Our research group studies how small humanoids walk, and builds its robots for its own experiments.
We need a bipedal robot leg assembly, waist to ankles, to go under our existing trunk; we will make feet to suit it.

1. One a year. Any actuator must come out with hand tools without breaking a part.
2. It carries a 0.7 kg trunk and a 0.1 kg foot on each ankle, and weighs at most 1.5 kg itself.
3. Standing straight, at most 500 mm from waist top to ankle bottom and 200 mm wide, loose leads aside.
4. It stands on either leg for 5 s. One ankle takes the whole robot's weight at heel strike and at toe-off.
5. Hip: 80° forward, 25° back, 40° outward, 10° inward as the weight shifts, toes turned 40° each way. Knee: straight to 95°. Ankle: toes 55° up and 20° down, 25° to each side.
6. For trials on pelvic rotation, either hip moves 20 mm forward while the other stays and the foot keeps its heading.
7. Our gait software needs each leg's three hip axes to cross in one point, and its two ankle axes in another.
8. One step a second, with the knee bending 70° and straightening again.
9. The trunk ends in a servo with its axis across the robot. Its discs are 22 mm across, with outer faces 42 mm apart and eight M2 threads on a 16 mm circle. Its case hangs 38.6 mm below the axis and is 35.6 mm deep.
10. Power is 12 V from a fused supply with a stop switch, on a tether with an XT60 plug. Our controller talks half-duplex TTL at 1 Mbit/s through three-pin plugs of 2.5 mm pitch, rated 3 A. Each foot's sensor needs such a plug.
11. It will fall forward. Any electrics on its front must stand a 230 N push backward.
12. Dry laboratory, room temperature.

## Design

**What one hip has to hold**

The assembly may weigh 1.5 kg, and trunk and feet add 0.9 kg. I expect to land near 2.3 kg for the whole robot, so 23 N. On one leg that weight hangs inward of the standing hip. With the hips 121 mm apart the lever is 60.5 mm: 23 × 0.0605 = 1.4 N·m. I design for 1.5 N·m to leave something for sway.

That picks the servo. The controller's bus and the trunk's discs fit the Dynamixel family. An AX-12+ stalls at 1.5 N·m, exactly the load, so it can't move the hip. An MX-28 stalls at 2.5 N·m and weighs 72 g. The next size up weighs about 130 g, and ten of those would use 1.3 of the 1.5 kg. So hips and knees get the MX-28. I take a third of stall, 0.83 N·m, as its lasting torque; one-leg stance is therefore a load for seconds only.

The ankles need less. If the gait keeps the centre of mass within 20 mm of the ankle axes, they see 23 × 0.02 = 0.46 N·m, and an AX-12+ lasts at 0.5 N·m. It also keeps the end of the leg light.

Leg length follows from the squat. About 1.6 kg lies above the knees, 7.8 N a leg. With the knee at 90° and a 143 mm thigh the lever is 101 mm, so the knee holds 0.79 N·m. If I used the full 500 mm of height, each link would grow by about 32 mm and the knee would need 0.97 N·m. I stay at 143 mm for the thigh and 145 mm for the shin.

**Seven axes, and where they cross**

One upright axis at the waist would bring a hip forward, but push the other back as far. So each half of the pelvis swings on its own upright axis, 23 mm from the middle, and carries the hip's yaw servo 37.5 mm further out. A swing of 45° moves the hip 37.5 × sin 45° = 26.5 mm forward, and 45° of yaw turns the foot straight again. That makes seven servos a leg, all driving directly from their horns.

Stacking roll above pitch would be simple, but then the axes miss each other. Instead the roll servo sits behind the pitch servo, its middle 40 mm back, and a yoke hangs from the yaw horn around both. Yaw, roll and pitch then meet 30 mm under the yaw horn. The ankle does the same with its roll servo 36 mm back.

A roll servo behind its joint has a long overhang. At the ankle the horn's face is 56.5 mm behind the crossing point, and 23 N there would tilt it with 1.3 N·m. So both roll axes get a second bearing in front: a ball bearing on a bracket at the hip, a bush on a pivot at the ankle. A foot straddles horn and bush, and with its sole flat both share the weight.

Hip yaw has only the servo's own bearing. An upper bearing needs an arm up the front of the servo, and turned inward that arm would sweep the space I need for power distribution. As drawn, this joint will wear first; change 3 below has to relieve it.

**Frames that must go round a servo**

At one set a year I print my own frames in resin. Bent sheet would need extra pieces for the sunk horn seats, hoods and nut slots that a print gives in one. Printing asks for open boxes that drain, lead-ins where parts slide together, and steel nuts instead of threads in resin.

One horn seat serves all the forks: 23 mm across, 1 mm deep, 42 mm between seats. Horn and idler measure 41.8 mm as they enter. The horn locates the arm, and the idler floats on its cap until the screws draw it out, so they don't bend the arm. An arm ends 3 to 5 mm beyond its axis, which leaves five of the eight horn holes in use.

The trunk's servo has the same discs as the MX-28, so one fork serves the waist and both thighs. It meets the piece below in a lap joint with sideways screws. At stall, 2.5 N·m over laps 25 mm apart is 100 N, or 50 N on each of two screws.

The pelvis frame is two 4 mm flanges on a 6 mm web. Counting 26 mm of its depth, 1.5 N·m gives 1500 / (26 × 6² / 6) = 9.6 MPa, against about 45 MPa for the resin. Straps tie swing and yaw servos together above and below.

The thigh is a slanted box that brings the knee 11 mm inward. The knee axis lies 5 mm behind the thigh's middle. At 110° the servo's flange then passes the thigh's rear edge by about 0.4 mm; on the middle it would hit. The shin is a tapered tube onto a bought moulded U frame, and bought side frames join the ankle servos.

The raised thigh's fork passes round the front of the roll yoke. I cut the yoke's outer front corner back to its spine for that, so there is a left and a right one.

**Twenty amps and a forward fall**

Ten MX-28 at 1.4 A and four AX-12+ at 1.5 A stall at 20 A together. One daisy chain a leg would put 10 A through a 3 A plug. A hub board at the front of the waist takes the XT60 plug and feeds four branches a leg, each with a 4 A fuse: swing and yaw 2.8 A, pitch and roll 2.8 A, knee 1.4 A, ankle 3.0 A. The board joins the data lines. The controller's lead comes from the left yaw servo, and each foot has a free plug.

The hip, knee and ankle leads are tied at the hub's end and again on the roll yoke, with a bow between them for swing and yaw. Two go on through the thigh, where their slack lies. A notch in its rear edge keeps the knee's lead from being pinched.

All ties are releasable, as a plain one would have to be cut to free a servo. I allow 6 mm for a head with its release lever. On the roll yoke the heads reach 33.7 mm forward, and the fork of a thigh raised to 90° stands at 39 mm, so 5.3 mm is left. On the hip coupling they turn within 19.5 mm of the roll axis, under a yoke at 22 mm, which leaves 2.5 mm.

In a forward fall the robot can rock over its hips onto the hub. A guard covers it with its face at 32.5 mm, just behind the roll yokes' hoods at 33 mm. Two solid ribs pass a blow through the board to posts on the pelvis frame, and the waist fork's arms stand 0.1 mm behind those posts.

For assembly, the strapped servo pairs slide into the pelvis frame from the sides, then come waist fork, hub and guard. Each roll yoke goes under its yaw horn. A leg is built on the bench, slid up into its yoke and held by ten horn screws; the remaining plugs and ties come last. Service runs the other way. With the leg off, eight horn screws and four strap screws free the yaw servo.

**What holds and what gives**

- Actuator removal: met, with screws, nuts, plugs and releasable ties. For a swing servo, the hub and the waist fork come off first, as they cover its upper horn screws.
- Mass: to be weighed. I estimate 1.34 kg for servos and frames; screws and leads may add over 0.1 kg, which leaves little in hand.
- Size: met, 436 mm high and 180 mm wide.
- One-leg stance: torque met, 1.5 of 2.5 N·m; heating over 5 s to be tested. Hip yaw is tilted by the same 1.5 N·m, more than its bearing is rated for, and stays open until change 3 is drawn.
- Full weight at heel and toe: 23 N on horn or front pivot, to be tested. On the horn it asks 1.3 of the ankle pitch servo's 1.5 N·m, so the heel strike has little in hand. The landing's blow comes on top and has to be worked out; if the sum passes 1.5 N·m, the foot's heel must end nearer the ankle.
- Hip forward, back and yaw: met, 90°, 30° and ±45°. A straight leg held out level needs an estimated 0.95 N·m, so that is for seconds only.
- Hip outward: met, at least 40°, with the thigh up to 40° forward; missed with it raised higher. The controller must hold the roll to 37° at 60° forward and 29° at 90°.
- Hip inward: met, 15° while the other leg rolls outward. Alone, the ankles meet after 7°.
- Knee: met, 110°; past 90° a squat is for seconds only.
- Ankle: met, 66° up, 24° down, 30° to each side.
- Hip advance: met, 26.5 mm.
- Crossing axes: met at hip and ankle.
- Step rate: 140° at two thirds of 330°/s takes 0.64 s; to be tested under load. In a steady walk each hip roll servo carries 1.5 N·m about half the time, which heats it like a constant 1.06 N·m, over the lasting 0.83. How long it may walk without a rest has to be worked out.
- Trunk, supply and controller: met; the waist fork takes the discs at 42 mm and leaves 39 mm below the axis for the 38.6 mm case.
- Foot plugs: fitted, but the rating is missed: with both ankle servos stalled a foot's sensor takes that branch a few mA over the plug's 3 A. The ankle roll servo's torque limit must be set below stall.
- Fall: 230 N on the guard to be tested; I estimate up to 28 MPa in the pelvis frame. Missed for the leads: they stand about 5 mm ahead of the roll yokes' hoods, and the ankle leads bow out in front of the knees and run on down the front of the shins. Both are unguarded and can be pinched.
- Dry laboratory: met; nothing is sealed.

There are no brakes or hard stops. The limits live in the servos and the controller, and the legs sag when power goes.

The model that follows has none of the changes below yet. The first and third hold up its release; the second does so only if the answer is yes.

1. Cover the leads in front of each yaw servo, roll yoke, knee and shin with printed guards that move with those parts. Their room beside the hub and the moving thigh has to be worked out, the guards tested at 230 N, and their grams found within the 1.5 kg.
2. Ask the research group whether any trial needs 40° outward with the thigh raised past 40°. If so, yoke and fork must be reshaped.
3. Give each hip yaw axis a second bearing above its servo, on an arm of the roll yoke, and reshape or move the hub to clear that arm, within the same 1.5 kg.

design.py (build123d, millimetres) builds the pieces and their assembly, and ends with product, the parts list, where each made piece names the folder of its shop programs. Its other words: bodies: what moves as one, the first standing still; joins: how the copies of a body hold; joints: a tree, each at 0 in the pose drawn; flexible: thin and springy; cables: drawn only; order: each copy with the way it comes from, and how far; show: about six seconds of the product at work; stands: false if it is held, hung or bolted down; mounted: what a wall, door or bench holds; part_of: the larger machine; yearly: how many are made in a year; spec: the ratings, loads, sizes and flows of such a product; drives: what moves each axis; tools: tool points with their payload. Part 1 of 2:

FILE: design.py
"""Lower body of a home-built humanoid: waist fork, pelvis and two legs of seven bus servos each.

It is upright, with its front toward +y and its left leg at -x.
"""
import math

from build123d import *


# ---- Skeleton, measured from the point where the hip axes meet
HIP_X, SWING_X = 60.5, 23
THIGH, KNEE_IN, SHIN = 143, 11, 145
KNEE_BACK = 5  # the knee axis lies behind the thigh's middle, so that it folds to 110 degrees
YAW_HORN_Z = 30
HIP_Z = 339.1
HIP_ROLL_Y, HIP_IDLER_Y, ANKLE_ROLL_Y = -40, 3.5, -36  # middles of the roll servos and of the idler's stack
LEAN_IN, HIP_BEND, KNEE_BEND = 1.5, 12, 12

# ---- Dynamixel MX-28: output along +z, middle of the case at z = 0, tail toward -y
MX_HALF, MX_HEAD, MX_TAIL, MX_CORNER = 17.8, 12, 38.6, 5.5
MX_FLANGE, MX_FLANGE_T, MX_COVER = 14.75, 2.25, 17.75
MX_BODY, MX_BODY_TAIL, MX_COVER_HALF = 12, 32.6, 11.8
MX_ROW, MX_ROWS, MX_END_X, MX_END_Y = 15, (3.7, -13.3, -30.3), 8.5, -35.8
MX_SOCKET = (14.5, -23.7, 0.6)
MX_SHAFT, MX_SHAFT_END, MX_BOSS, MX_THREAD, MX_SCREW_DEPTH = 6, 10, 7.4, 7, 10
MX_SEAM_Y, MX_SEAM_Z, MX_RECESS, MX_POCKET = -17.4, 9.8, (10, -5, 4, 0.8), (-3.3, 1.2)
MX_COVE, MX_RAMP, MX_NOTCH, MX_SLIT = 2, (9, 3.5, 6.5), 4.8, (1.8, 2)
MX_SCREWS = [(x, -30.2) for x in (-9.4, 9.4)]
SEAM, SEAM_DEPTH, EDGE = 0.4, 0.3, 0.3
NAVE_H, NAVE_SCREW = 2, (4.5, 1.6)
HORN_D, HORN_BACK, HORN_FACE, HORN_PCD, NAVE_D = 22, 18, 21, 16, 8
BEARING_IN, BEARING_OUT, BEARING_FLANGE, BEARING_PRESS, BEARING_SLIP, CAP_T = 6, 10, (11.2, 0.6), 0.01, 0.02, 1.5  # MF106ZZ in the idler
BALL_CIRCLE = (BEARING_IN + BEARING_OUT) / 2

# ---- Dynamixel AX-12+, laid the same way
AX_HALF, AX_HEAD, AX_TAIL, AX_BODY, AX_BODY_TAIL = 16, 11.5, 38.5, 12.25, 36
AX_FLANGE, AX_TAB_T, AX_COVER, AX_COVER_HALF, AX_HORN_FACE = 16, 4, 17.7, 9.5, 20.5
AX_ROW, AX_ROWS, AX_END_X, AX_NUT_TOP = 13.5, (-8, -16, -24, -32), 8, 14.4
AX_SCREWS, AX_SCREW_Z = [(x, y) for x in (-9, 9) for y in (8, -33)], 14.4
AX_TAB, AX_TAB_RIM, AX_CORNER, AX_END_Y, AX_SEAMS, AX_DIMPLE_R = 7, 0.8, 4, -37, (-8, 6), 5.3
AX_INDEX = (1.8, 0.9, 0.4)  # the horn's centre mark: width, length, depth
AX_SOCKET, AX_BOSS, AX_BOSS_D, AX_THREAD, AX_SHAFT_END, AX_SCREW_DEPTH = (5.2, -19, -9.4), 20.2, 10, 8, 9, 10
BUSH_BORE, BUSH_D, BUSH_FLANGE_D, BUSH_FLANGE_T, BUSH_SEAT = 8.2, 8, 11, 1.2, 22.9

# ---- Molex SPOX 2.5 mm bus plug and socket: mouth at z = 0, pins along x
PIN_PITCH, WIRE_D = 2.5, 1.4
SOCKET_W, SOCKET_T, SOCKET_H, ANGLE_SOCKET_H = 9.9, 5, 6.5, 7.9
NOSE_W, NOSE_T, NOSE_H, PLUG_W, PLUG_T, PLUG_H = 8.5, 3.4, 4.3, 10, 4, 4.4

# ---- Fasteners: clearance holes, counterbores, and the width and height of nuts and heads
M2_HOLE, M25_HOLE, M3_HOLE, M2_BORE = 2.2, 2.7, 3.3, 4.6
NUTS = {2: (4, 1.6), 2.5: (5, 2), 3: (5.5, 2.4)}  # ISO 4032
PAN_HEADS = {2: (4, 1.6), 2.5: (5, 2.1), 3: (5.6, 2.4)}  # ISO 7045
PLAY, NUT_PLAY, RUNNING, LEAD_IN = 0.2, 0.1, 0.06, 0.5
MX_STRADDLE, AX_STRADDLE = MX_FLANGE + PLAY / 2, AX_FLANGE + PLAY / 2  # ears and lugs pass over a servo's flanges with 0.2 of play

# ---- The printed seat for the Robotis HN07 horn and idler, which all forks share: 42 between seats, 48 outside
# The horn locates a fork and the idler floats on its cap: pushed in, the two measure 41.8, and the screws draw the idler out to its seat
IDLER_LAND, CAP_SEAT = HORN_BACK - PLAY, HORN_FACE + PLAY / 2
ARM_IN, ARM_OUT, SEAT_D, CHANNEL = 20, 24, 23, 8.6
HOOD_D, HOOD_TOP, HOOD_ROOF = 11.5, 29.5, 2
HALF_RING, FULL_RING, CROSS = range(180, 361, 45), range(0, 360, 45), range(0, 360, 90)

# ---- Fork and tongue
FORK_TIP, FORK_NECK, FORK_STEP, FORK_BASE, FORK_FOOT, FORK_BRACE = 5, 12, 13, 48, 51, 39
DEPTH, WALL = 17, 3  # half the depth of fork and thigh
TONGUE_W, TONGUE_H, TONGUE_PITCH = 30.5, 5.4, 10.3
TONGUE_IN, TONGUE_NUT, TONGUE_LAP, CABLE_WAY = 6, 9, 12.5, (26, 11)
THIGH_TOP = FORK_FOOT + TONGUE_H

# ---- Pelvis
PELVIS_Z = YAW_HORN_Z + HORN_FACE
PELVIS_TIP, PELVIS_HALF, WEB_T, WEB_HALF, WEB_FILLET = 3, 15, 6, 13, 2.5
STRAP_W, STRAP_T, STRAP_END, STRAP_RIB = 13.2, 2.5, 3.5, 2
WAIST_Z = PELVIS_Z + ARM_OUT + THIGH_TOP

# ---- Hip
YOKE_TOP, YOKE_UNDER, YOKE_HALF, YOKE_TIP, YOKE_NECK, YOKE_PAD = 26, 22, 17, 3.5, 11, 27
YOKE_SLOT = (12, 3.2, 22.8)
SPINE_HALF, SPINE_TOP, SPINE_RAMP, YOKE_WAIST = 9, 30.5, 13, 14.5
FRONT_INNER, FRONT_OUTER, FRONT_START, YOKE_TIE_Z = (11, 21), (6, 12), 2, 18  # where the front cheek and the plate narrow
EAR_T, EAR_TOP, EAR_FOOT, EAR_EDGE, IDLER_NUT_TOP = 2.5, 7.5, -17.3, 12.1, 15.5  # coupling and idler bracket
APRON_T, APRON_FOOT, APRON_RAMP = 2, -34.5, 3
SADDLE_FOOT, SADDLE_TOP, SADDLE_FRONT, SADDLE_TIE_Y, SADDLE_R = 3.5, 13.8, -14.5, -19.3, 3.5  # for the roll servo's lead

# ---- Thigh
THIGH_KINK, THIGH_EDGE, EDGE_BEVEL = 119.5, 120.4, 1.2
WINDOWS, WINDOW_W, WINDOW_H, WINDOW_R = (72, 104.5), 29.5, 16.4, 2
SIDE_WINDOW, BULKHEAD_Z, BULKHEAD_T = 18, 88, 2
LEAD_NOTCH = (14, 2.5)  # width, height

# ---- Shin, from the knee axis
SHIN_TOP, SHIN_FOOT, SHIN_WALL, SHIN_FLOOR = 39, 92, 2.6, 3.5
SHIN_UPPER, SHIN_LOWER = (35, 30, 3), (30, 26, 8)  # width, depth, corner
SHIN_WINDOW = ((47, 20.4), (85, 8.4))
SHIN_SIDE_WINDOW = ((56, 12), (82, 6))
LUG_HALF, LUG_TOP = 11.8, 32.7
LUG_FREE, LUG_SLIT = 8, 1.2

# ---- Ankle, from its pitch axis
ANKLE_TOP, ANKLE_UNDER, ANKLE_HALF, ANKLE_END = SHIN - SHIN_FOOT, 46, 13, 11
ANKLE_CORNER, ANKLE_GUSSET, ANKLE_SPARE = (5.5, 7), (5, 4.5), (15, 8)
ANKLE_RIB, ANKLE_RIB_Y, ANKLE_NUT_TOP, ANKLE_FLUTE = 40.6, (2.8, 5.4), 49.5, (6, 10)
TIE_Z, TIE_HALF, TIE_W, TIE_T, TIE_HEAD = 34, 3.2, 2.5, 1, 6  # the head has a release lever
FRAME_T, FRAME_HALF, FRAME_EDGE, FRAME_CORNER, FRAME_TAPER, FRAME_SINK = 3, 13.5, 9.8, 4, (1.5, 12), 1.6
PIVOT_EAR, PIVOT_SPAN, PIVOT_END = 2.2, (4, 28), 6.5  # the ankle roll's front pivot

# ---- Bus hub, against the front of the waist fork and behind the line of the roll yokes' hoods
HUB_W, HUB_H, HUB_T, HUB_Y, HUB_Z = 94, 18, 1.6, 20, 81
HUB_HOLE_X, HUB_HOLE_Y, PEG_D, PEG_H = 22.5, 4.5, 3, 4
PEG_HOLE, HUB_SCREW_HOLE, PEG_SLOT = 3.4, 2.4, 4  # holes in board and guard, ISO 273 medium, and the length of the guard's slot
HUB_HOLES, HUB_PEGS = ([(x * HUB_HOLE_X, y * HUB_HOLE_Y) for x in (-1, 1)] for y in (-1, 1))
POST_W, POST_HEEL, POST_NUT, POST_BORE = 7, 10.5, 3.5, 7.5
LEG_SOCKETS, LEG_SOCKET_Y = {"hip": 29.5, "knee": 35.5, "ankle": 41.5}, -2  # on the board's back, beside the fork
PELVIS_SOCKET_X, PELVIS_SOCKET_Y, INLET_Y = 13.8, -6, 5  # on its front, with their mouths down
INLET_PITCH, INLET_W, INLET_T, INLET_L, INLET_HEEL = 7.2, 15.5, 8.4, 18.2, 1.85  # Amass XT60PW-M
INLET_PIN, INLET_HOLE, INLET_MOUTH, INLET_SKIN = (2.5, 3.5), 2.7, 8, 0.6
GUARD_Y, GUARD_T, GUARD_TIP, GUARD_ROOM, GUARD_SEAT = 32.5, 2, 27, 27.5, 24  # its face, wall, wing tips, room for the parts, screw seats
ROOF_GAP = 0.7  # between its roof and the waist fork
CHEEK_REAR, CHEEK_TOP, CHEEK_TIE_Y = 10, 86, 15
FEED_D, FEED_TIE_Z, FEED_LUG = 3.5, 37, (24, 12)  # two wires of AWG 14; the face and the height of their lug

ADD, CUT, KEEP = Mode.ADD, Mode.SUBTRACT, Mode.INTERSECT
X, Y, Z = Vector(1, 0, 0), Vector(0, 1, 0), Vector(0, 0, 1)
BOTH = (-1, 1)


# ================================================================ features

def facing(origin, out, tail):
    """A place whose z points out and whose -y points along tail."""
    return Plane(origin, x_dir=(-Vector(tail)).cross(Vector(out)), z_dir=out).location


def about(middle, width):
    return middle - width / 2, middle + width / 2


def block(x, y, z, mode=ADD):
    """A box between two values on each axis."""
    with Locations(Vector(*(sum(span) / 2 for span in (x, y, z)))):
        Box(*(abs(b - a) for a, b in (x, y, z)), mode=mode)


def round_bar(d, z0, z1, mode=ADD, at=((0, 0),)):
    with Locations(*[(x, y, (z0 + z1) / 2) for x, y in at]):
        Cylinder(d / 2, abs(z1 - z0), mode=mode)


def bore_mouth(d, z, way):
    """The lead-in of a bore that opens at z, toward +z (1) or -z (-1)."""
    with Locations((0, 0, z - way * LEAD_IN / 2)):
        Cone(*(d / 2, d / 2 + LEAD_IN)[::way], LEAD_IN, mode=CUT)


def outline(points, r=0):
    """A sketch through the points, with its corners rounded."""
    with BuildSketch() as sketch:
        with BuildLine():
            Polyline(*points, close=True)
        make_face()
        if r:
            fillet(sketch.vertices(), r)
    return sketch.sketch


def mirrored(points):
    """The right half of an outline, closed by its mirror image."""
    return [*points, *[(-x, y) for x, y in reversed(points)]]


def prism(sketch, axis, a, b, mode=ADD):
    """Extrudes a sketch from a to b along an axis; it lies in (y, z), (x, z) or (x, y)."""
    plane, way = {"x": (Plane.YZ, X), "y": (Plane.XZ, Y), "z": (Plane.XY, Z)}[axis]
    extrude(Pos(way * a) * (plane * sketch), amount=b - a, dir=way, mode=mode)


def ring(angles):
    """Places on the horn's bolt circle."""
    return [(HORN_PCD / 2 * math.cos(math.radians(a)), HORN_PCD / 2 * math.sin(math.radians(a))) for a in angles]


def hexagon(size):
    """The pocket for a nut, with its corners along x."""
    with BuildSketch() as sketch:
        RegularPolygon((NUTS[size][0] + NUT_PLAY) / 2, 6, major_radius=False)
    return sketch.sketch


def horn_seat(place, tip, hood=True, rim=False):
    """Seat for a horn or idler that slides in from the arm's tip: a shoulder, five holes, and a channel for its nave under a hood."""
    with Locations(place):
        if hood:
            round_bar(HOOD_D, ARM_OUT, HOOD_TOP)
            block((-HOOD_D / 2, HOOD_D / 2), (0, tip), (ARM_OUT, HOOD_TOP))
            block((-HOOD_D, HOOD_D), (tip, HOOD_D), (ARM_OUT, HOOD_TOP), CUT)
        half, start = (SEAT_D / 2, 0) if rim else (SEAT_D, -SEAT_D / 4)
        round_bar(SEAT_D, ARM_IN, HORN_FACE, CUT)
        block((-half, half), (start, tip), (ARM_IN, HORN_FACE), CUT)
        round_bar(CHANNEL, ARM_IN, HOOD_TOP - HOOD_ROOF, CUT)
        block((-CHANNEL / 2, CHANNEL / 2), (0, tip), (ARM_IN, HOOD_TOP - HOOD_ROOF), CUT)
        round_bar(M2_HOLE, ARM_IN, ARM_OUT, CUT, ring(HALF_RING))
    lead_in = outline([(tip - LEAD_IN, HORN_FACE), (tip, HORN_FACE), (tip, HORN_FACE + LEAD_IN)])
    extrude(place * (Plane.YZ * lead_in), amount=half, both=True, mode=CUT)


def tongue(z, way):
    """Half of a lap joint, standing up (1) or down (-1) from a face at z: a bar with two nut slots, and a lip for the other half's bar.
    Both laps face the same way, so the halves meet with free room and close sideways, and the screws bend nothing."""
    flats, thick = NUTS[2]
    across, top = about(0, TONGUE_W), z + way * TONGUE_H
    block(across, (-way * TONGUE_LAP, -way * TONGUE_IN), (z, top))
    block(across, (way * TONGUE_LAP, way * DEPTH), (z, top - way * PLAY / 2))
    for x in BOTH:
        block(about(x * TONGUE_PITCH, flats + NUT_PLAY), (-way * TONGUE_NUT, -way * (TONGUE_NUT - thick - PLAY)), (z, top), CUT)
    with Locations(facing((0, 0, (z + top) / 2), Y, -Z)):
        round_bar(M2_HOLE, -DEPTH, DEPTH, CUT, [(k * TONGUE_PITCH, 0) for k in (-1, 0, 1)])


def cable_way(z0, z1):
    w, d = CABLE_WAY
    prism(outline(mirrored([(w / 2, -d / 2), (w / 2, d / 2)]), WALL), "z", z0, z1, CUT)


def servo_ears(y0, y1):
    """Two ears that straddle an MX-28 whose axis lies along x, with holes for the upper two of one row.
    The plate between them bows as the screws take up the play."""
    way = math.copysign(1, y0)
    for x in BOTH:
        block((x * MX_STRADDLE, x * (MX_STRADDLE + EAR_T)), (y0, y1), (EAR_FOOT, EAR_TOP))
        mouth = [(MX_STRADDLE, abs(y0)), (MX_STRADDLE + LEAD_IN, abs(y0)), (MX_STRADDLE, abs(y0) + LEAD_IN)]
        prism(outline([(x * a, way * b) for a, b in mouth]), "z", EAR_FOOT, EAR_TOP, CUT)
    with Locations(facing((0, way * MX_ROW, 0), X, -Z)):
        round_bar(M25_HOLE, -ARM_IN, ARM_IN, CUT, [(0, z) for z in MX_ROWS[:2]])


def idler_land(face):
    """The boss that the idler's cap is screwed down on, in a relief for the screws' tips."""
    way = math.copysign(1, face)
    round_bar(HORN_D - 1, face, face - way * LEAD_IN, CUT)
    round_bar(MX_BOSS, face - way * LEAD_IN, way * IDLER_LAND)


def tie_slots(z0, z1):
    """Two slots for a cable tie that lies across y = 0."""
    for x in BOTH:
        block((x * (TIE_HALF - TIE_T), x * (TIE_HALF + 2 * PLAY)), about(0, TIE_W + 2 * PLAY), (z0, z1), CUT)


# Where each arm's seat lies in its piece: z along the servo's axis, -y toward the arm's root
FORK_SEATS = [facing((0, 0, 0), x * X, -Z) for x in BOTH]
PELVIS_SEATS = {(x, z): facing((x * SWING_X, 0, PELVIS_Z), z * Z, -x * X) for x in BOTH for z in BOTH}
YAW_SEAT = facing((0, 0, PELVIS_Z), -Z, -Y)
ROLL_SEAT, ROLL_IDLER_SEAT = facing((0, HIP_ROLL_Y, 0), -Y, Z), facing((0, HIP_IDLER_Y, 0), Y, Z)
PIVOT_SEAT, HUB_SEAT = facing((0, 0, 0), Y, Z), facing((0, HUB_Y, HUB_Z), Y, -Z)
TIE_BACK = ARM_OUT - AX_HORN_FACE - WIRE_D  # the wall that is left under a tie round three leads
SADDLE_BACK = TIE_BACK + 2 * WIRE_D  # and round one lead
CHEEK_X = HUB_W / 2 + PLAY + TIE_BACK


def hub_hole(x, y):
    """The place of one of the hub's holes in the pelvis frame: x is the way that its nut comes from."""
    return HUB_SEAT * Pos(x, y, 0) * Rot(0, 0, 180 * (x < 0))


def cheek_seat(side):
    """Where a leg's leads are tied on the hub's guard: z outward, x up."""
    return facing((side * CHEEK_X, CHEEK_TIE_Y, HUB_Z + LEG_SOCKET_Y), side * X, side * Y)


def knee_seat(side, x):
    return facing((-side * KNEE_IN, -KNEE_BACK, -THIGH), x * X, Z)


# ================================================================ printed pieces

def make_fork():
    """The fork of the waist and of each thigh, around its axis, with its base below."""
    side = [(-FORK_NECK, 0), (WALL - FORK_NECK, FORK_TIP), (FORK_NECK - WALL, FORK_TIP), (FORK_NECK, 0), (FORK_NECK, WALL - FORK_STEP), (DEPTH, -FORK_STEP - WALL),
            (DEPTH, -FORK_FOOT), (-DEPTH, -FORK_FOOT), (-DEPTH, -FORK_BRACE), (-FORK_NECK, -FORK_STEP)]
    with BuildPart() as fork:
        prism(outline(side), "x", -ARM_OUT, ARM_OUT)
        block((-ARM_IN, ARM_IN), (-DEPTH, DEPTH), (-FORK_BASE, FORK_TIP), CUT)
        block((-ARM_IN, ARM_IN), (DEPTH - WALL, DEPTH), (-FORK_BASE, -FORK_BRACE))
        tongue(-FORK_FOOT, -1)
        cable_way(-FORK_FOOT, -FORK_BASE)
        for seat in FORK_SEATS:
            horn_seat(seat, FORK_TIP)
    return fork.part


def make_pelvis_frame():
    """Two flanges on a web: a double fork for the horns and idlers of the swing servos."""
    half = SWING_X + PELVIS_TIP
    with BuildPart() as frame:
        for z in BOTH:
            block((-half, half), (-PELVIS_HALF, PELVIS_HALF), (PELVIS_Z + z * ARM_IN, PELVIS_Z + z * ARM_OUT))
        block(about(0, WEB_T), (-WEB_HALF, WEB_HALF), about(PELVIS_Z, 2 * ARM_IN))
        roots = frame.edges().filter_by(Axis.Y).filter_by_position(Axis.X, -WEB_T, WEB_T)
        fillet(roots, WEB_FILLET)  # the standing leg's moment passes here
        for seat in PELVIS_SEATS.values():
            horn_seat(seat, PELVIS_TIP, hood=False, rim=True)
        # A shelf for the tongue's lip, and two posts for the hub. Each has a heel under the waist fork, with a nut in it, and a peg above.
        # Against a blow on the hub's guard, the fork's arms stand 0.1 behind the posts, and the web reaches forward under the shelf
        block((-half, half), (PELVIS_HALF, HUB_Y), (PELVIS_Z + ARM_IN, PELVIS_Z + ARM_OUT))
        block(about(0, WEB_T), (WEB_HALF, HUB_Y), about(PELVIS_Z, 2 * ARM_IN))
        tongue(PELVIS_Z + ARM_OUT, 1)
        foot, heel, top = PELVIS_Z + ARM_OUT, PELVIS_Z + ARM_OUT + TONGUE_H - PLAY, HUB_Z + HUB_H / 2
        post = [(POST_HEEL, foot), (HUB_Y, foot), (HUB_Y, top), (DEPTH + PLAY / 2, top), (DEPTH + PLAY / 2, heel), (POST_HEEL, heel)]
        for x in BOTH:
            prism(outline(post), "x", *about(x * HUB_HOLE_X, POST_W))
        flats, thick = NUTS[2]
        with Locations(*[hub_hole(x, y) for x, y in HUB_HOLES]):
            round_bar(M2_HOLE, -POST_BORE, 0, CUT)
            block((-0.6 * flats, POST_W), about(0, flats + NUT_PLAY), (-POST_NUT - thick - PLAY, -POST_NUT), CUT)
        with Locations(HUB_SEAT):
            round_bar(PEG_D, 0, PEG_H, at=HUB_PEGS)
        chamfer(frame.edges().filter_by(GeomType.CIRCLE).group_by(Axis.Y)[-1], LEAD_IN)
        # A lug under the inlet, with an eye for the tie that takes the pull of the supply's tether
        face, high = FEED_LUG
        block((-FEED_D, FEED_D), (WEB_HALF, face), about(FEED_TIE_Z, high))
        block((-FEED_D, FEED_D), (face - FEED_D - TIE_T - 2 * PLAY, face - FEED_D), about(FEED_TIE_Z, TIE_W + 2 * PLAY), CUT)
    return frame.part


STRAP_HOLE_X, STRAP_HALF = (HIP_X - SWING_X) / 2 - MX_ROW, MX_ROWS[0] - MX_ROWS[1]


def make_pelvis_strap():
    """Ties the flanges of a swing servo and a yaw servo together; it lies on z = 0."""
    half = STRAP_HALF + STRAP_END
    with BuildPart() as strap:
        prism(outline(mirrored([(STRAP_W / 2, -half), (STRAP_W / 2, half)]), 1), "z", 0, STRAP_T)
        block((-STRAP_RIB / 2, STRAP_RIB / 2), (-half, half), (STRAP_T, STRAP_T + STRAP_RIB))
        round_bar(M25_HOLE, 0, STRAP_T, CUT, [(x * STRAP_HOLE_X, y * STRAP_HALF) for x in BOTH for y in (-1, 0, 1)])
    return strap.part


def make_roll_yoke():
    """Hangs under the yaw horn and carries the hip block between two cheeks, around the right hip's centre."""
    rear, front = HIP_ROLL_Y - ARM_OUT, HIP_IDLER_Y + ARM_OUT
    cheek, gusset = ARM_OUT - ARM_IN, 2
    crown = [(YOKE_HALF - 1, YOKE_TOP), (YOKE_HALF, YOKE_UNDER)]
    slot_w, slot_h, slot_z = YOKE_SLOT
    with BuildPart() as yoke:
        prism(outline(mirrored(crown)), "y", rear, front)
        prism(outline(mirrored([*crown, (YOKE_NECK, -YOKE_TIP)])), "y", rear, rear + cheek)
        prism(outline([crown[0], crown[1], (YOKE_NECK, YOKE_UNDER), (YOKE_NECK, -YOKE_TIP), (-YOKE_NECK, -YOKE_TIP), (-YOKE_HALF, EAR_TOP),
                       (-YOKE_HALF, YOKE_UNDER), (1 - YOKE_HALF, YOKE_TOP)]), "y", front - cheek, front)
        for y, way in ((rear + cheek, 1), (front - cheek, -1)):
            prism(outline([(y, YOKE_UNDER), (y + way * gusset, YOKE_UNDER), (y, YOKE_UNDER - gusset)]), "x", 1 - YOKE_HALF, YOKE_HALF - 1)
        block((-slot_w / 2, slot_w / 2), (rear, rear + cheek / 2), (slot_z - slot_h / 2, slot_z + slot_h / 2), CUT)
        # Pad and seat for the yaw horn, with its screws sunk clear of the rolling hip
        round_bar(YOKE_PAD, YOKE_TOP, PELVIS_Z - ARM_IN)
        # A spine carries the roll servo's torque and the load of both cheeks to the pad
        toe = rear + cheek / 2
        prism(outline([(toe, YOKE_TOP), (front, YOKE_TOP), (front - SPINE_RAMP, SPINE_TOP), (toe + SPINE_RAMP, SPINE_TOP)]), "x", -SPINE_HALF, SPINE_HALF)
        with Locations(YAW_SEAT):
            round_bar(SEAT_D, ARM_IN, HORN_FACE, CUT)
            bore_mouth(SEAT_D, ARM_IN, -1)
            round_bar(CHANNEL, ARM_IN, PELVIS_Z - YOKE_UNDER, CUT)
            round_bar(M2_HOLE, ARM_IN, ARM_OUT, CUT, ring(FULL_RING))
            round_bar(M2_BORE, ARM_OUT, PELVIS_Z - YOKE_UNDER, CUT, ring(FULL_RING))
        # Relief for the thigh fork's tip and hood, with the leg rolled fully out
        relief = [(YOKE_HALF, YOKE_UNDER), (YOKE_HALF, YOKE_TOP), (YOKE_WAIST, YOKE_TOP), (YOKE_WAIST, YOKE_TOP - 1), (YOKE_WAIST - 2, YOKE_UNDER + 1)]
        prism(outline(mirrored(relief)), "y", -HOOD_D, HOOD_D, CUT)
        # The raised fork passes round the front: a bevel on the inner side, and the outer side cut back to the spine
        low, high = FRONT_INNER
        prism(outline([(-YOKE_HALF, low), (-YOKE_WAIST, high), (-YOKE_WAIST, YOKE_TOP), (-YOKE_HALF, YOKE_TOP)]), "y", HOOD_D, front, CUT)
        low, high = FRONT_OUTER
        corner = [(YOKE_HALF, FRONT_START), (YOKE_HALF, front), (SPINE_HALF, front), (SPINE_HALF, FRONT_START + YOKE_HALF - SPINE_HALF)]
        prism(outline(corner), "z", high, YOKE_TOP, CUT)
        prism(outline([(YOKE_NECK, low), (YOKE_NECK, high), (SPINE_HALF, high)]), "y", front - cheek, front, CUT)
        # A tie holds the leg's three leads on the front cheek
        with Locations(facing((0, front, YOKE_TIE_Z), Y, -Z)):
            tie_slots(-cheek, 0)
            block(about(0, 2 * TIE_HALF), about(0, TIE_W + 2 * PLAY), (-cheek, -TIE_BACK), CUT)
        horn_seat(ROLL_SEAT, YOKE_TIP)
        horn_seat(ROLL_IDLER_SEAT, YOKE_TIP)
    return yoke.part


def make_mirrored_roll_yoke():
    """The left hip's."""
    with BuildPart() as yoke:
        add(make_roll_yoke())
        mirror(about=Plane.YZ, mode=Mode.REPLACE)
    return yoke.part


def make_hip_coupling():
    """Screwed to the back of the roll servo, it holds the pitch servo between its ears"""
    flange, cover = HIP_ROLL_Y + MX_FLANGE, HIP_ROLL_Y + MX_COVER
    apron = cover + APRON_T
    plate = [(cover, EAR_TOP), (cover + WALL, EAR_TOP), (cover + WALL, EAR_FOOT), (apron, EAR_FOOT - APRON_RAMP), (apron, APRON_FOOT), (cover, APRON_FOOT)]
    with BuildSketch() as saddle:
        add(outline([(cover, SADDLE_FOOT), (SADDLE_FRONT, SADDLE_FOOT), (SADDLE_FRONT, SADDLE_TOP), (cover, SADDLE_TOP)]))
        fillet(saddle.vertices().group_by(Axis.X)[-1], SADDLE_R)
        with Locations((SADDLE_TIE_Y, SADDLE_TOP - SADDLE_BACK)):
            Rectangle(TIE_W + 2 * PLAY, TIE_T + 2 * PLAY, align=(Align.CENTER, Align.MAX), mode=CUT)
    with BuildPart() as coupling:
        # One plate over the full width, down past the screws that pass the roll torque, on two rails
        prism(outline(plate), "x", -MX_HALF, MX_HALF)
        for x in BOTH:
            block((x * EAR_EDGE, x * MX_HALF), (flange, cover), (APRON_FOOT, EAR_TOP))
        servo_ears(-EAR_EDGE, cover + WALL)
        # The roll servo's lead is tied on a saddle on top, where the thigh's fork never comes
        prism(saddle.sketch, "x", TIE_T - TIE_HALF, TIE_HALF - TIE_T)
        with Locations(facing((0, HIP_ROLL_Y, 0), Y, -Z)):
            round_bar(M25_HOLE, MX_FLANGE, MX_COVER + APRON_T, CUT, [(x * MX_ROW, MX_ROWS[2]) for x in BOTH])
            round_bar(MX_BOSS + 2 * PLAY, MX_COVER, HORN_BACK, CUT)
            round_bar(M3_HOLE, MX_COVER, MX_COVER + WALL, CUT)
    return coupling.part


def make_idler_bracket():
    """In front of the pitch servo, it carries the second bearing of the roll axis"""
    face, back = HIP_IDLER_Y + MX_COVER, IDLER_NUT_TOP - NUTS[3][1] - LEAD_IN
    with BuildPart() as bracket:
        block((-MX_STRADDLE - EAR_T, MX_STRADDLE + EAR_T), (face - WALL, face), (EAR_FOOT, EAR_TOP))
        servo_ears(EAR_EDGE, face)
        with Locations(ROLL_IDLER_SEAT):
            round_bar(HOOD_D, back, MX_COVER - WALL)
            idler_land(MX_COVER)
            round_bar(M3_HOLE, back, HORN_BACK, CUT)
        extrude(ROLL_IDLER_SEAT * Pos(0, 0, back) * hexagon(3), amount=IDLER_NUT_TOP - back, mode=CUT)
    return bracket.part


def make_ankle_pivot():
    """In front of the ankle's pitch servo, it carries the second bearing of the roll axis: a foot straddles the horn and this pivot's bush"""
    (low, high), outside, behind = PIVOT_SPAN, AX_STRADDLE + PIVOT_EAR, AX_HALF + PLAY
    edge, back = AX_ROW - AX_TAB / 2, IDLER_NUT_TOP - NUTS[3][1] - LEAD_IN
    ear = [(behind, low), (behind, high), (edge, high), (edge, low + WALL), (edge + WALL, low)]
    with BuildSketch() as plate:
        add(outline(mirrored([(PIVOT_END, -PIVOT_END / 2), (outside, low), (outside, high)])))
        Circle(PIVOT_END)
    with BuildPart() as pivot:
        prism(plate.sketch, "y", behind, behind + WALL)
        for x in BOTH:
            prism(outline(ear), "x", x * AX_STRADDLE, x * outside)
            mouth = [(AX_STRADDLE, edge), (AX_STRADDLE + LEAD_IN, edge), (AX_STRADDLE, edge + LEAD_IN)]
            prism(outline([(x * a, b) for a, b in mouth]), "z", low, high, CUT)
        with Locations(facing((0, AX_ROW, 0), X, Z)):
            round_bar(M2_HOLE, -outside, outside, CUT, [(0, row) for row in AX_ROWS[0:3:2]])
        with Locations(PIVOT_SEAT):
            round_bar(AX_BOSS_D, back, AX_BOSS)
            round_bar(M3_HOLE, back, AX_BOSS, CUT)
        extrude(PIVOT_SEAT * Pos(0, 0, back) * hexagon(3), amount=IDLER_NUT_TOP - back, mode=CUT)
    return pivot.part


def thigh_x(depth):
    """The right thigh's centre line, so far below the hip."""
    return -KNEE_IN * min((depth - THIGH_TOP) / (THIGH_KINK - THIGH_TOP), 1)


def slanted(half, *depths):
    """An outline that follows the thigh's centre line."""
    return [*[(thigh_x(d) + half, -d) for d in depths], *[(thigh_x(d) - half, -d) for d in reversed(depths)]]


def make_right_thigh():
    """A slanted box with two windows in each face; tongue above, knee fork below. Around the hip's centre."""
    tip, inner = THIGH + FORK_TIP, DEPTH - WALL
    with BuildPart() as thigh:
        prism(outline(slanted(ARM_OUT, THIGH_TOP, THIGH_KINK, tip)), "y", -DEPTH, DEPTH)
        prism(outline(slanted(ARM_IN, THIGH_TOP + WALL, BULKHEAD_Z - BULKHEAD_T / 2)), "y", -inner, inner, CUT)
        prism(outline(slanted(ARM_IN, BULKHEAD_Z + BULKHEAD_T / 2, THIGH_KINK, tip)), "y", -inner, inner, CUT)
        prism(outline(slanted(ARM_IN - 2, BULKHEAD_Z - BULKHEAD_T, BULKHEAD_Z + BULKHEAD_T)), "y", 2 - inner, inner - 2, CUT)
        cable_way(-THIGH_TOP - WALL, -THIGH_TOP)
        for depth in WINDOWS:
            top, foot = depth - WINDOW_H / 2, depth + WINDOW_H / 2
            prism(outline(slanted(WINDOW_W / 2, top, foot), WINDOW_R), "y", -DEPTH, DEPTH, CUT)
            prism(outline(mirrored([(SIDE_WINDOW / 2, -foot), (SIDE_WINDOW / 2, -top)]), WINDOW_R), "x", -KNEE_IN - ARM_OUT, ARM_OUT, CUT)
        # The gap of the knee fork; its rear edge is bevelled for the folded servo
        gap = [(-DEPTH, EDGE_BEVEL - THIGH_EDGE), (-inner, -THIGH_EDGE), (DEPTH, -THIGH_EDGE), (DEPTH, -tip), (-DEPTH, -tip)]
        prism(outline(gap), "x", -KNEE_IN - ARM_IN, -KNEE_IN + ARM_IN, CUT)
        # Where the knee's lead passes, that edge is notched: folded to 110 degrees, it stays two wires clear of the servo's flange
        wide, high = LEAD_NOTCH
        notch = [(-DEPTH, EDGE_BEVEL + high - THIGH_EDGE), (-inner, high - THIGH_EDGE), (-inner, -tip), (-DEPTH, -tip)]
        prism(outline(notch), "x", 1 - KNEE_IN - ARM_IN, -KNEE_IN - ARM_IN + wide, CUT)
        prism(outline([(DEPTH, -THIGH_EDGE), (DEPTH, -tip), (FORK_NECK - KNEE_BACK, -tip)]), "x", -KNEE_IN - ARM_OUT, ARM_OUT, CUT)
        for x in BOTH:
            horn_seat(knee_seat(1, x), FORK_TIP)
        tongue(-THIGH_TOP, 1)
    return thigh.part


def make_left_thigh():
    with BuildPart() as thigh:
        add(make_right_thigh())
        mirror(about=Plane.YZ, mode=Mode.REPLACE)
    return thigh.part


def shin_section(depth, wall=0):
    part = (depth - SHIN_TOP) / (SHIN_FOOT - SHIN_TOP)
    w, d, r = (a + (b - a) * part for a, b in zip(SHIN_UPPER, SHIN_LOWER))
    with BuildSketch(Plane.XY.offset(-depth)) as section:
        RectangleRounded(w - 2 * wall, d - 2 * wall, max(r - wall, 1))
    return section.sketch


def make_shin():
    """A tapered tube with a V window in each face; lugs for the knee servo above, a floor for the ankle yoke below."""
    floor, outside = SHIN_FOOT - SHIN_FLOOR, SHIN_UPPER[0] / 2
    lug = mirrored([(LUG_HALF, -SHIN_TOP), (LUG_HALF, -LUG_TOP - 1.5), (LUG_HALF - 1.5, -LUG_TOP)])
    with BuildSketch() as slits:
        with Locations(*[(y * (LUG_HALF + LUG_SLIT / 2), -SHIN_TOP) for y in BOTH]):
            SlotOverall(2 * LUG_FREE, LUG_SLIT, rotation=90)
    with BuildPart() as shin:
        loft([shin_section(SHIN_TOP), shin_section(SHIN_FOOT)], ruled=True)
        loft([shin_section(SHIN_TOP, SHIN_WALL), shin_section(floor, SHIN_WALL)], ruled=True, mode=CUT)
        for axis, window in (("y", SHIN_WINDOW), ("x", SHIN_SIDE_WINDOW)):
            prism(outline(mirrored([(w / 2, -depth) for depth, w in window]), 0.8), axis, -ARM_IN, ARM_IN, CUT)
        for x in BOTH:
            prism(outline(lug), "x", x * MX_STRADDLE, x * outside)
            mouth = [(MX_STRADDLE, -LUG_TOP), (MX_STRADDLE + LEAD_IN, -LUG_TOP), (MX_STRADDLE, -LUG_TOP - LEAD_IN)]
            prism(outline([(x * a, b) for a, b in mouth]), "y", -LUG_HALF, LUG_HALF, CUT)
        # Two slits in each side free the lug, so that it springs over a long way as its screws take up the play
        for x in BOTH:
            prism(slits.sketch, "x", x * MX_BODY, x * outside, CUT)
        with Locations(FORK_SEATS[1]):
            round_bar(M25_HOLE, -outside, outside, CUT, [(y * MX_END_X, MX_END_Y) for y in BOTH])
        round_bar(M2_HOLE, -SHIN_FOOT, -floor, CUT, ring(CROSS))
        round_bar(NAVE_D, -SHIN_FOOT, -floor, CUT)
    return shin.part


def make_hub_board():
    """Takes in the supply, and shares it among four fused branches a leg, which the data line joins"""
    with BuildPart() as board:
        block((-HUB_W / 2, HUB_W / 2), (-HUB_H / 2, HUB_H / 2), (0, HUB_T))
        round_bar(HUB_SCREW_HOLE, 0, HUB_T, CUT, HUB_HOLES)
        round_bar(PEG_HOLE, 0, HUB_T, CUT, HUB_PEGS)
        round_bar(INLET_HOLE, 0, HUB_T, CUT, [(x * INLET_PITCH / 2, INLET_Y) for x in BOTH])
    return board.part


def make_hub_guard():
    """A lid over the hub's parts and live pins, open below for the inlet and two plugs. Its wings slope back, so a floor meets only
    its middle, and two solid ribs pass that blow to the posts. A cheek at each end takes the tie for a leg's leads"""
    back, (foot, top), (bay, rib) = HUB_Y + HUB_T, about(HUB_Z, HUB_H), about(HUB_HOLE_X, POST_W)
    plan = [(CHEEK_X, back), (CHEEK_X, GUARD_TIP), (rib, GUARD_Y)]
    wing = [(rib, back), (HUB_W / 2 - GUARD_T, back), (HUB_W / 2 - GUARD_T, GUARD_TIP - GUARD_T), (rib, GUARD_ROOM)]
    with BuildSketch(Plane.XY.offset(HUB_T)) as slot:
        with Locations(HUB_PEGS[1]):
            SlotOverall(PEG_SLOT, PEG_HOLE)
    with BuildPart() as guard:
        prism(outline(mirrored(plan)), "z", foot, top)
        block((-rib, rib), (back, GUARD_Y), (top, top + PLAY + GUARD_T))
        chamfer(guard.faces().sort_by(Axis.Y)[-1].edges().filter_by(Axis.X), 1)
        # A roof covers the pins behind the board, and stops short of the waist fork so that the ribs seat first
        block((-rib, rib), (DEPTH + ROOF_GAP, back), (top + PLAY, top + PLAY + GUARD_T))
        block((-bay, bay), (back, GUARD_ROOM), (foot, top + PLAY), CUT)
        block(about(0, INLET_W + 2 * LEAD_IN), (back, GUARD_Y - GUARD_T), (foot, HUB_Z + INLET_Y + INLET_HEEL + LEAD_IN), CUT)
        for x in BOTH:
            prism(outline([(x * a, b) for a, b in wing]), "z", foot + GUARD_T, top - GUARD_T, CUT)
            # A notch for the finger that pulls the plug, open to the inlet's pocket
            block((x * (INLET_W / 2 + LEAD_IN), x * bay), (back, GUARD_Y), (foot, HUB_Z + PELVIS_SOCKET_Y), CUT)
            block((x * (CHEEK_X - TIE_BACK), x * CHEEK_X), (CHEEK_REAR, back), (foot, CHEEK_TOP))
            with Locations(cheek_seat(x)):
                tie_slots(-TIE_BACK, 0)
        with Locations(HUB_SEAT):
            round_bar(HUB_SCREW_HOLE, HUB_T, GUARD_Y - HUB_Y, CUT, HUB_HOLES)
            round_bar(M2_BORE, GUARD_SEAT - HUB_Y, GUARD_Y - HUB_Y, CUT, HUB_HOLES)
            round_bar(PEG_HOLE, HUB_T, PEG_H + LEAD_IN, CUT, HUB_PEGS[:1])
        # One peg locates the guard, and the other clocks it in a slot
        extrude(HUB_SEAT * slot.sketch, amount=PEG_H + LEAD_IN - HUB_T, mode=CUT)
    return guard.part


# ================================================================ bought pieces

def mx_hole(x, y, face):
    """The place of a flange hole of the MX-28: z out of the flange, x the way that its nut comes from."""
    out = -Y if y == MX_END_Y else math.copysign(1, x) * X
    return Plane((x, y, 0), x_dir=out, z_dir=face * Z).location


MX_HOLES = [(x * MX_ROW, y) for x in BOTH for y in MX_ROWS] + [(x * MX_END_X, MX_END_Y) for x in BOTH]


def make_mx_case():
    inner, (flats, thick) = MX_FLANGE - MX_FLANGE_T, NUTS[2.5]
    octagon = mirrored([(MX_HALF - MX_CORNER, -MX_TAIL), (MX_HALF, MX_CORNER - MX_TAIL), (MX_HALF, MX_HEAD - MX_CORNER), (MX_HALF - MX_CORNER, MX_HEAD)])
    with BuildSketch() as cover:
        add(outline(mirrored([(MX_COVER_HALF, EDGE - MX_BODY_TAIL), (MX_COVER_HALF, 0)])))
        fillet(cover.vertices().group_by(Axis.Y)[0], 3)
        Circle(MX_COVER_HALF)
    with BuildPart() as case:
        prism(outline(mirrored([(MX_BODY, -MX_BODY_TAIL), (MX_BODY, MX_HEAD)]), 1), "z", -inner, inner)
        for z in BOTH:
            prism(outline(octagon, 2), "z", z * inner, z * MX_FLANGE)
            prism(cover.sketch, "z", z * MX_FLANGE, z * MX_COVER)
            chamfer(case.edges().group_by(Axis.Z, reverse=z > 0)[0], 2 * EDGE)
        # Nut pockets behind both flanges
        with Locations(*[mx_hole(x, y, z) for x, y in MX_HOLES for z in BOTH]):
            for y in BOTH:
                block(MX_POCKET, (y * (flats + NUT_PLAY) / 2, y * (flats / 2 + 1)), (inner - thick - NUT_PLAY, inner))
            round_bar(M25_HOLE, inner, MX_FLANGE, CUT)
        # Coves between the pockets and at the tail, a ramp from the tail to the back flange, and the back cover's corners, notched for its screws
        for x, z in [(x, z) for x in BOTH for z in BOTH]:
            cove = outline([(x * MX_BODY, z * inner), (x * (MX_BODY + MX_COVE), z * inner), (x * MX_BODY, z * (inner - MX_COVE))])
            for upper, lower in zip(MX_ROWS, MX_ROWS[1:]):
                prism(cove, "y", lower + flats / 2 + 1, upper - flats / 2 - 1)
        wide, out, high = MX_RAMP
        prism(outline([(-MX_BODY_TAIL, -inner), (-MX_BODY_TAIL - out, -inner), (-MX_BODY_TAIL, high - inner)]), "x", *about(0, wide))
        prism(outline([(-MX_BODY_TAIL, inner), (-MX_BODY_TAIL - MX_COVE, inner), (-MX_BODY_TAIL, inner - MX_COVE)]), "x", *about(0, wide))
        for x, y in MX_SCREWS:
            block(about(x, MX_NOTCH), about(y, MX_NOTCH), (-MX_COVER, -MX_FLANGE), CUT)
        round_bar(2, -MX_FLANGE, MX_SCREW_DEPTH - MX_FLANGE, CUT, MX_SCREWS)
        # Ledges for the two sockets, the seams of the case, the recess and two slits in its tail, and the small screw between the end holes
        sx, sy, sz = MX_SOCKET
        for x in BOTH:
            block((x * MX_BODY, x * (sx + SOCKET_T / 2)), (sy - SOCKET_W / 2, sy + SOCKET_W / 2), (sz - SOCKET_H - 1, sz - SOCKET_H))
            skin = (x * (MX_BODY - SEAM_DEPTH), x * MX_BODY)
            block(skin, about(MX_SEAM_Y, SEAM), (-MX_SEAM_Z, MX_SEAM_Z), CUT)
            for z in BOTH:
                block(skin, (-MX_BODY_TAIL, MX_HEAD), about(z * MX_SEAM_Z, SEAM), CUT)
        wide, low, high, deep = MX_RECESS
        block(about(0, wide), (-MX_BODY_TAIL, deep - MX_BODY_TAIL), (low, high), CUT)
        for x in BOTH:
            block((x * (wide / 2 - MX_SLIT[0]), x * wide / 2), (-MX_BODY_TAIL, MX_SLIT[1] - MX_BODY_TAIL), (low, high), CUT)
        for z in BOTH:
            round_bar(M25_HOLE, z * (MX_FLANGE - LEAD_IN), z * MX_FLANGE, CUT, [(0, MX_END_Y)])
            round_bar(1, z * (MX_FLANGE - 2 * LEAD_IN), z * MX_FLANGE, CUT, [(0, MX_END_Y)])
        round_bar(HORN_D - 1, MX_COVER - LEAD_IN, MX_COVER, CUT)
        round_bar(MX_SHAFT + RUNNING, MX_SHAFT_END - RUNNING, MX_COVER, CUT)
        idler_land(-MX_COVER)
        round_bar(3, -HORN_BACK, MX_THREAD - HORN_BACK, CUT)
    return case.part


def make_mx_horn():
    """Output shaft, horn and centre screw of the MX-28."""
    with BuildPart() as horn:
        round_bar(HORN_D, HORN_BACK, HORN_FACE)
        chamfer(horn.edges().filter_by(GeomType.CIRCLE), EDGE)
        round_bar(MX_SHAFT, MX_SHAFT_END, HORN_BACK)
        round_bar(NAVE_D, HORN_FACE, HORN_FACE + NAVE_H)
        round_bar(NAVE_SCREW[0], HORN_FACE + NAVE_H, HORN_FACE + NAVE_H + NAVE_SCREW[1])
        round_bar(2, HORN_BACK, HORN_FACE, CUT, ring(FULL_RING))
    return horn.part


def make_idler_disc():
    with BuildPart() as disc:
        round_bar(HORN_D, HORN_BACK, HORN_FACE)
        chamfer(disc.edges().filter_by(GeomType.CIRCLE), EDGE)
        round_bar(BEARING_OUT - BEARING_PRESS, HORN_BACK, HORN_FACE, CUT)
        round_bar(BEARING_FLANGE[0] + PLAY, HORN_BACK, HORN_BACK + BEARING_FLANGE[1], CUT)
        round_bar(2, HORN_BACK, HORN_FACE, CUT, ring(FULL_RING))
    return disc.part


def tube(outside, bore, z0, z1):
    with BuildPart() as part:
        round_bar(outside, z0, z1)
        round_bar(bore, z0, z1, CUT)
    return part.part


def make_bearing_inner():
    return tube(BALL_CIRCLE, BEARING_IN, HORN_BACK, HORN_FACE)


def make_bearing_outer():
    with BuildPart() as outer:
        round_bar(BEARING_OUT, HORN_BACK, HORN_FACE)
        round_bar(BEARING_FLANGE[0], HORN_BACK, HORN_BACK + BEARING_FLANGE[1])
        round_bar(BALL_CIRCLE + RUNNING, HORN_BACK, HORN_FACE, CUT)
    return outer.part


def make_idler_cap():
    with BuildPart() as cap:
        round_bar(BEARING_IN - BEARING_SLIP, IDLER_LAND, CAP_SEAT)
        round_bar(MX_BOSS, CAP_SEAT, CAP_SEAT + CAP_T)
        round_bar(3.1, IDLER_LAND, CAP_SEAT + CAP_T, CUT)
    return cap.part


def ax_hole(x, y, face):
    return Plane((x, y, 0), x_dir=math.copysign(1, x) * X, z_dir=face * Z).location

def make_ax_case():
    flats, thick = NUTS[2]
    sx, sy, sz = AX_SOCKET
    with BuildSketch() as body:
        add(outline(mirrored([(AX_BODY, -AX_BODY_TAIL), (AX_BODY, AX_HEAD)])))
        fillet(body.vertices().group_by(Axis.Y)[-1], AX_CORNER)
    with BuildSketch() as cover:
        add(outline(mirrored([(AX_COVER_HALF, AX_SCREWS[1][1] - 0.5), (AX_COVER_HALF, 0)])))
        Circle(HORN_D / 2 + PLAY)
    with BuildPart() as case:
        prism(body.sketch, "z", -AX_FLANGE, AX_FLANGE)
        prism(cover.sketch, "z", AX_FLANGE, AX_COVER)
        # Square tabs along both flanges, each with a slot for a nut
        with Locations(*[ax_hole(x * AX_ROW, y, z) for x in BOTH for y in AX_ROWS for z in BOTH]):
            block((AX_BODY - AX_ROW, AX_HALF - AX_ROW), about(0, AX_TAB), (AX_FLANGE - AX_TAB_T, AX_FLANGE))
            block((-0.6 * flats, AX_HALF - AX_ROW), about(0, flats + NUT_PLAY), (AX_NUT_TOP - thick - NUT_PLAY, AX_NUT_TOP), CUT)
            round_bar(M2_HOLE, AX_FLANGE - AX_TAB_T - thick, AX_FLANGE, CUT)
        for x in BOTH:
            for z in BOTH:
                block(about(x * AX_END_X, AX_TAB - PLAY), (-AX_TAIL, -AX_BODY_TAIL), (z * (AX_FLANGE - AX_TAB_T), z * AX_FLANGE))
                round_bar(1.6, z * (AX_FLANGE - AX_TAB_T), z * AX_FLANGE, CUT, [(x * AX_END_X, AX_END_Y)])
                # The bare tabs show a sunk face inside a rim
                sunk = (z * (AX_FLANGE - SEAM), z * AX_FLANGE)
                block(about(x * AX_END_X, AX_TAB - 2 * AX_TAB_RIM), (AX_TAB_RIM / 2 - AX_TAIL, -AX_BODY_TAIL + AX_TAB_RIM / 2), sunk, CUT)
                block((x * (AX_BODY - AX_TAB_RIM / 2), x * (AX_HALF - AX_TAB_RIM)), about(AX_ROWS[3], AX_TAB - 2 * AX_TAB_RIM), sunk, CUT)
        # Seams of the three shells, case screws, and the output's bore
        for z in AX_SEAMS:
            block((-AX_BODY, AX_BODY), (-AX_BODY_TAIL, SEAM_DEPTH - AX_BODY_TAIL), about(z, SEAM), CUT)
            block((-AX_BODY, AX_BODY), (AX_HEAD - SEAM_DEPTH, AX_HEAD), about(z, SEAM), CUT)
        round_bar(PAN_HEADS[2][0] + EDGE, AX_SCREW_Z, AX_COVER, CUT, AX_SCREWS)
        round_bar(2, AX_SCREW_Z - AX_SCREW_DEPTH, AX_SCREW_Z, CUT, AX_SCREWS)
        round_bar(HORN_D - 2, AX_COVER - LEAD_IN, AX_COVER, CUT)
        round_bar(NAVE_D + RUNNING, AX_SHAFT_END - RUNNING, AX_COVER, CUT)
        # The back: the boss for the pivot bush, and a well for the two sockets
        round_bar(AX_BOSS_D, -AX_BOSS, -AX_FLANGE)
        round_bar(3, -AX_BOSS, AX_THREAD - AX_BOSS, CUT)
        block(about(0, 2 * sx + PLUG_W + PLAY), about(sy, SOCKET_T), (-AX_FLANGE, sz + SOCKET_H), CUT)
    return case.part


def make_ax_horn():
    with BuildPart() as horn:
        round_bar(HORN_D, HORN_BACK, AX_HORN_FACE)
        chamfer(horn.edges().filter_by(GeomType.CIRCLE), EDGE)
        round_bar(NAVE_D, AX_SHAFT_END, HORN_BACK)
        round_bar(6.4, HORN_BACK, AX_HORN_FACE, CUT)
        bore_mouth(6.4, AX_HORN_FACE, 1)
        wide, long, deep = AX_INDEX
        block(about(0, wide), about(-AX_DIMPLE_R, long), (AX_HORN_FACE - deep, AX_HORN_FACE), CUT)
        round_bar(3, AX_SHAFT_END, HORN_BACK, CUT)
        round_bar(2, HORN_BACK, AX_HORN_FACE, CUT, ring(CROSS))
        with PolarLocations(AX_DIMPLE_R, 5, -30, 300):
            round_bar(2, AX_HORN_FACE - PLAY, AX_HORN_FACE, CUT)
    return horn.part


def make_ankle_yoke():
    """The long moulded U frame of the servo kit, around the ankle's pitch axis."""
    (cx, cz), (gx, gz), inside = ANKLE_CORNER, ANKLE_GUSSET, AX_HORN_FACE
    with BuildSketch() as side:
        add(outline(mirrored([(ANKLE_END, 0), (ANKLE_HALF, TIE_Z / 2), (ANKLE_HALF, ANKLE_TOP)])))
        Circle(ANKLE_END)
    with BuildPart() as yoke:
        shoulder = [(ARM_OUT, ANKLE_TOP - cz), (ARM_OUT - cx, ANKLE_TOP - cz + cx), (ARM_OUT - cx, ANKLE_TOP)]
        prism(outline(mirrored([(ARM_OUT, -ANKLE_END), *shoulder])), "y", -ANKLE_HALF, ANKLE_HALF)
        prism(side.sketch, "x", -ARM_OUT, ARM_OUT, KEEP)
        prism(outline(mirrored([(inside, -ANKLE_END), (inside, ANKLE_UNDER - gz), (inside - gx, ANKLE_UNDER)])), "y", -ANKLE_HALF, ANKLE_HALF, CUT)
        mouth = mirrored([(inside + LEAD_IN, -ANKLE_END), (inside, 2 * LEAD_IN - ANKLE_END)])
        prism(outline(mouth), "y", -ANKLE_HALF, ANKLE_HALF, CUT)
        rib = mirrored([(inside - gz + LEAD_IN, ANKLE_RIB), (inside, ANKLE_RIB - gz), (inside, ANKLE_UNDER)])
        prism(outline(rib), "y", *ANKLE_RIB_Y)
        # Two shallow flutes inside each arm
        for y in BOTH:
            block((-inside - LEAD_IN, inside + LEAD_IN), [y * v for v in ANKLE_FLUTE], (TIE_Z / 2, ANKLE_RIB - gz), CUT)
        # A shallow panel in the front and the back, inside a rim
        panel = mirrored([(inside, ANKLE_UNDER - gz), (inside, ANKLE_TOP - cz - 1), (inside - 4, ANKLE_TOP - SHIN_FLOOR)])
        for y in BOTH:
            prism(outline(panel), "y", y * ANKLE_HALF, y * (ANKLE_HALF - LEAD_IN), CUT)
        spare = [(x * ANKLE_SPARE[0], y * ANKLE_SPARE[1]) for x in BOTH for y in BOTH]
        round_bar(M2_HOLE, ANKLE_UNDER, ANKLE_TOP, CUT, ring(CROSS))
        round_bar(M2_HOLE, ANKLE_UNDER - gz, ANKLE_TOP, CUT, spare)
        round_bar(M2_BORE, ANKLE_TOP - FRAME_SINK, ANKLE_TOP, CUT, spare)
        for x, y in ring(CROSS):
            prism(Pos(x, y) * hexagon(2), "z", ANKLE_UNDER, ANKLE_NUT_TOP, CUT)
        for seat in FORK_SEATS:
            with Locations(seat):
                round_bar(BUSH_BORE, inside, ARM_OUT, CUT)
                bore_mouth(BUSH_BORE, ARM_OUT, 1)
                round_bar(M2_HOLE, inside, ARM_OUT, CUT, ring(CROSS))
            with Locations(seat * Pos(0, TIE_Z, 0)):
                tie_slots(inside, ARM_OUT)
    return yoke.part


FRAME_HOLES = [row - AX_ROWS[1] for row in AX_ROWS[:3]]


def make_ankle_frame():
    """The kit's moulded side frame. It grips both flanges of the roll servo and reaches forward to the pitch servo, on their +x side; z = 0 at its middle holes."""
    outside, nose, heel = AX_HALF + FRAME_T, AX_TAB / 2 - AX_ROW, ANKLE_ROLL_Y - AX_FLANGE - FRAME_T
    rear, front = ANKLE_ROLL_Y - AX_STRADDLE, ANKLE_ROLL_Y + AX_STRADDLE
    flange = [(outside, -FRAME_HALF), (outside, FRAME_HALF), (FRAME_EDGE + FRAME_CORNER, FRAME_HALF), (FRAME_EDGE, FRAME_HALF - FRAME_CORNER),
              (FRAME_EDGE, FRAME_CORNER - FRAME_HALF), (FRAME_EDGE + FRAME_CORNER, -FRAME_HALF)]
    plate = [(rear, -FRAME_HALF), (nose - FRAME_CORNER, -FRAME_HALF), (nose, FRAME_CORNER - FRAME_HALF), (nose, FRAME_HALF - FRAME_CORNER),
             (nose - FRAME_CORNER, FRAME_HALF), (rear, FRAME_HALF)]
    with BuildPart() as frame:
        prism(outline(plate), "x", AX_HALF, outside)
        prism(outline(flange), "y", heel, rear)
        prism(outline(flange), "y", front, ANKLE_ROLL_Y + AX_FLANGE + FRAME_T)
        taper = [(outside, heel), (outside - FRAME_TAPER[0], heel), (outside, heel + FRAME_TAPER[1])]
        mouths = [[(FRAME_EDGE, y), (FRAME_EDGE + LEAD_IN, y), (FRAME_EDGE, y + way * LEAD_IN)] for y, way in ((rear, -1), (front, 1))]
        for wedge in (taper, *mouths, [(AX_HALF, nose), (AX_HALF + LEAD_IN, nose), (AX_HALF, nose - LEAD_IN)]):
            prism(outline(wedge), "z", -FRAME_HALF, FRAME_HALF, CUT)
        rows = [facing((AX_ROW, ANKLE_ROLL_Y, 0), y * Y, Z) for y in BOTH] + [facing((0, -AX_ROW, 0), X, Z)]
        with Locations(*rows):
            round_bar(M2_HOLE, AX_FLANGE, AX_FLANGE + FRAME_T, CUT, [(0, z) for z in FRAME_HOLES])
            round_bar(M2_BORE, AX_FLANGE + FRAME_T - FRAME_SINK, AX_FLANGE + FRAME_T, CUT, [(0, z) for z in FRAME_HOLES])
        with Locations(facing((0, ANKLE_ROLL_Y, 0), X, Z)):
            round_bar(NAVE_D, AX_HALF, outside, CUT)
            round_bar(M2_HOLE, AX_HALF, outside, CUT, ring(CROSS))
    return frame.part


def make_pivot_bush():
    top = ARM_OUT + 1.5 * PLAY
    with BuildPart() as bush:
        round_bar(BUSH_D, AX_BOSS, top)
        round_bar(BUSH_FLANGE_D, top, top + BUSH_FLANGE_T)
        round_bar(5.9, BUSH_SEAT, top + BUSH_FLANGE_T, CUT)
        round_bar(3.1, AX_BOSS, BUSH_SEAT, CUT)
    return bush.part


PINS = [(k * PIN_PITCH, 0) for k in (-1, 0, 1)]


def make_socket(height):
    with BuildPart() as socket:
        block((-SOCKET_W / 2, SOCKET_W / 2), (-SOCKET_T / 2, SOCKET_T / 2), (-height, 0))
        block((-NOSE_W / 2, NOSE_W / 2), (-NOSE_T / 2, NOSE_T / 2), (-NOSE_H, 0), CUT)
        block((-1, 1), (0, NOSE_T / 2 + 0.4), (-NOSE_H, 0), CUT)
        round_bar(0.7, -NOSE_H, -1, at=PINS)
    return socket.part


def make_plug():
    with BuildPart() as plug:
        block((-NOSE_W / 2, NOSE_W / 2), (-NOSE_T / 2, NOSE_T / 2), (-NOSE_H, 0))
        block((-0.9, 0.9), (0, NOSE_T / 2 + 0.3), (-NOSE_H, 0))
        block((-PLUG_W / 2, PLUG_W / 2), (-PLUG_T / 2, PLUG_T / 2), (0, PLUG_H))
        for x in BOTH:
            block((x * (PLUG_W / 2 - 0.6), x * PLUG_W / 2), (-PLUG_T / 2, PLUG_T / 2), (0, PLUG_H - 2), CUT)
        round_bar(0.7, -NOSE_H, -0.8, CUT, PINS)
        round_bar(WIRE_D + PLAY, PLUG_H - 1, PLUG_H, CUT, PINS)
    return plug.part
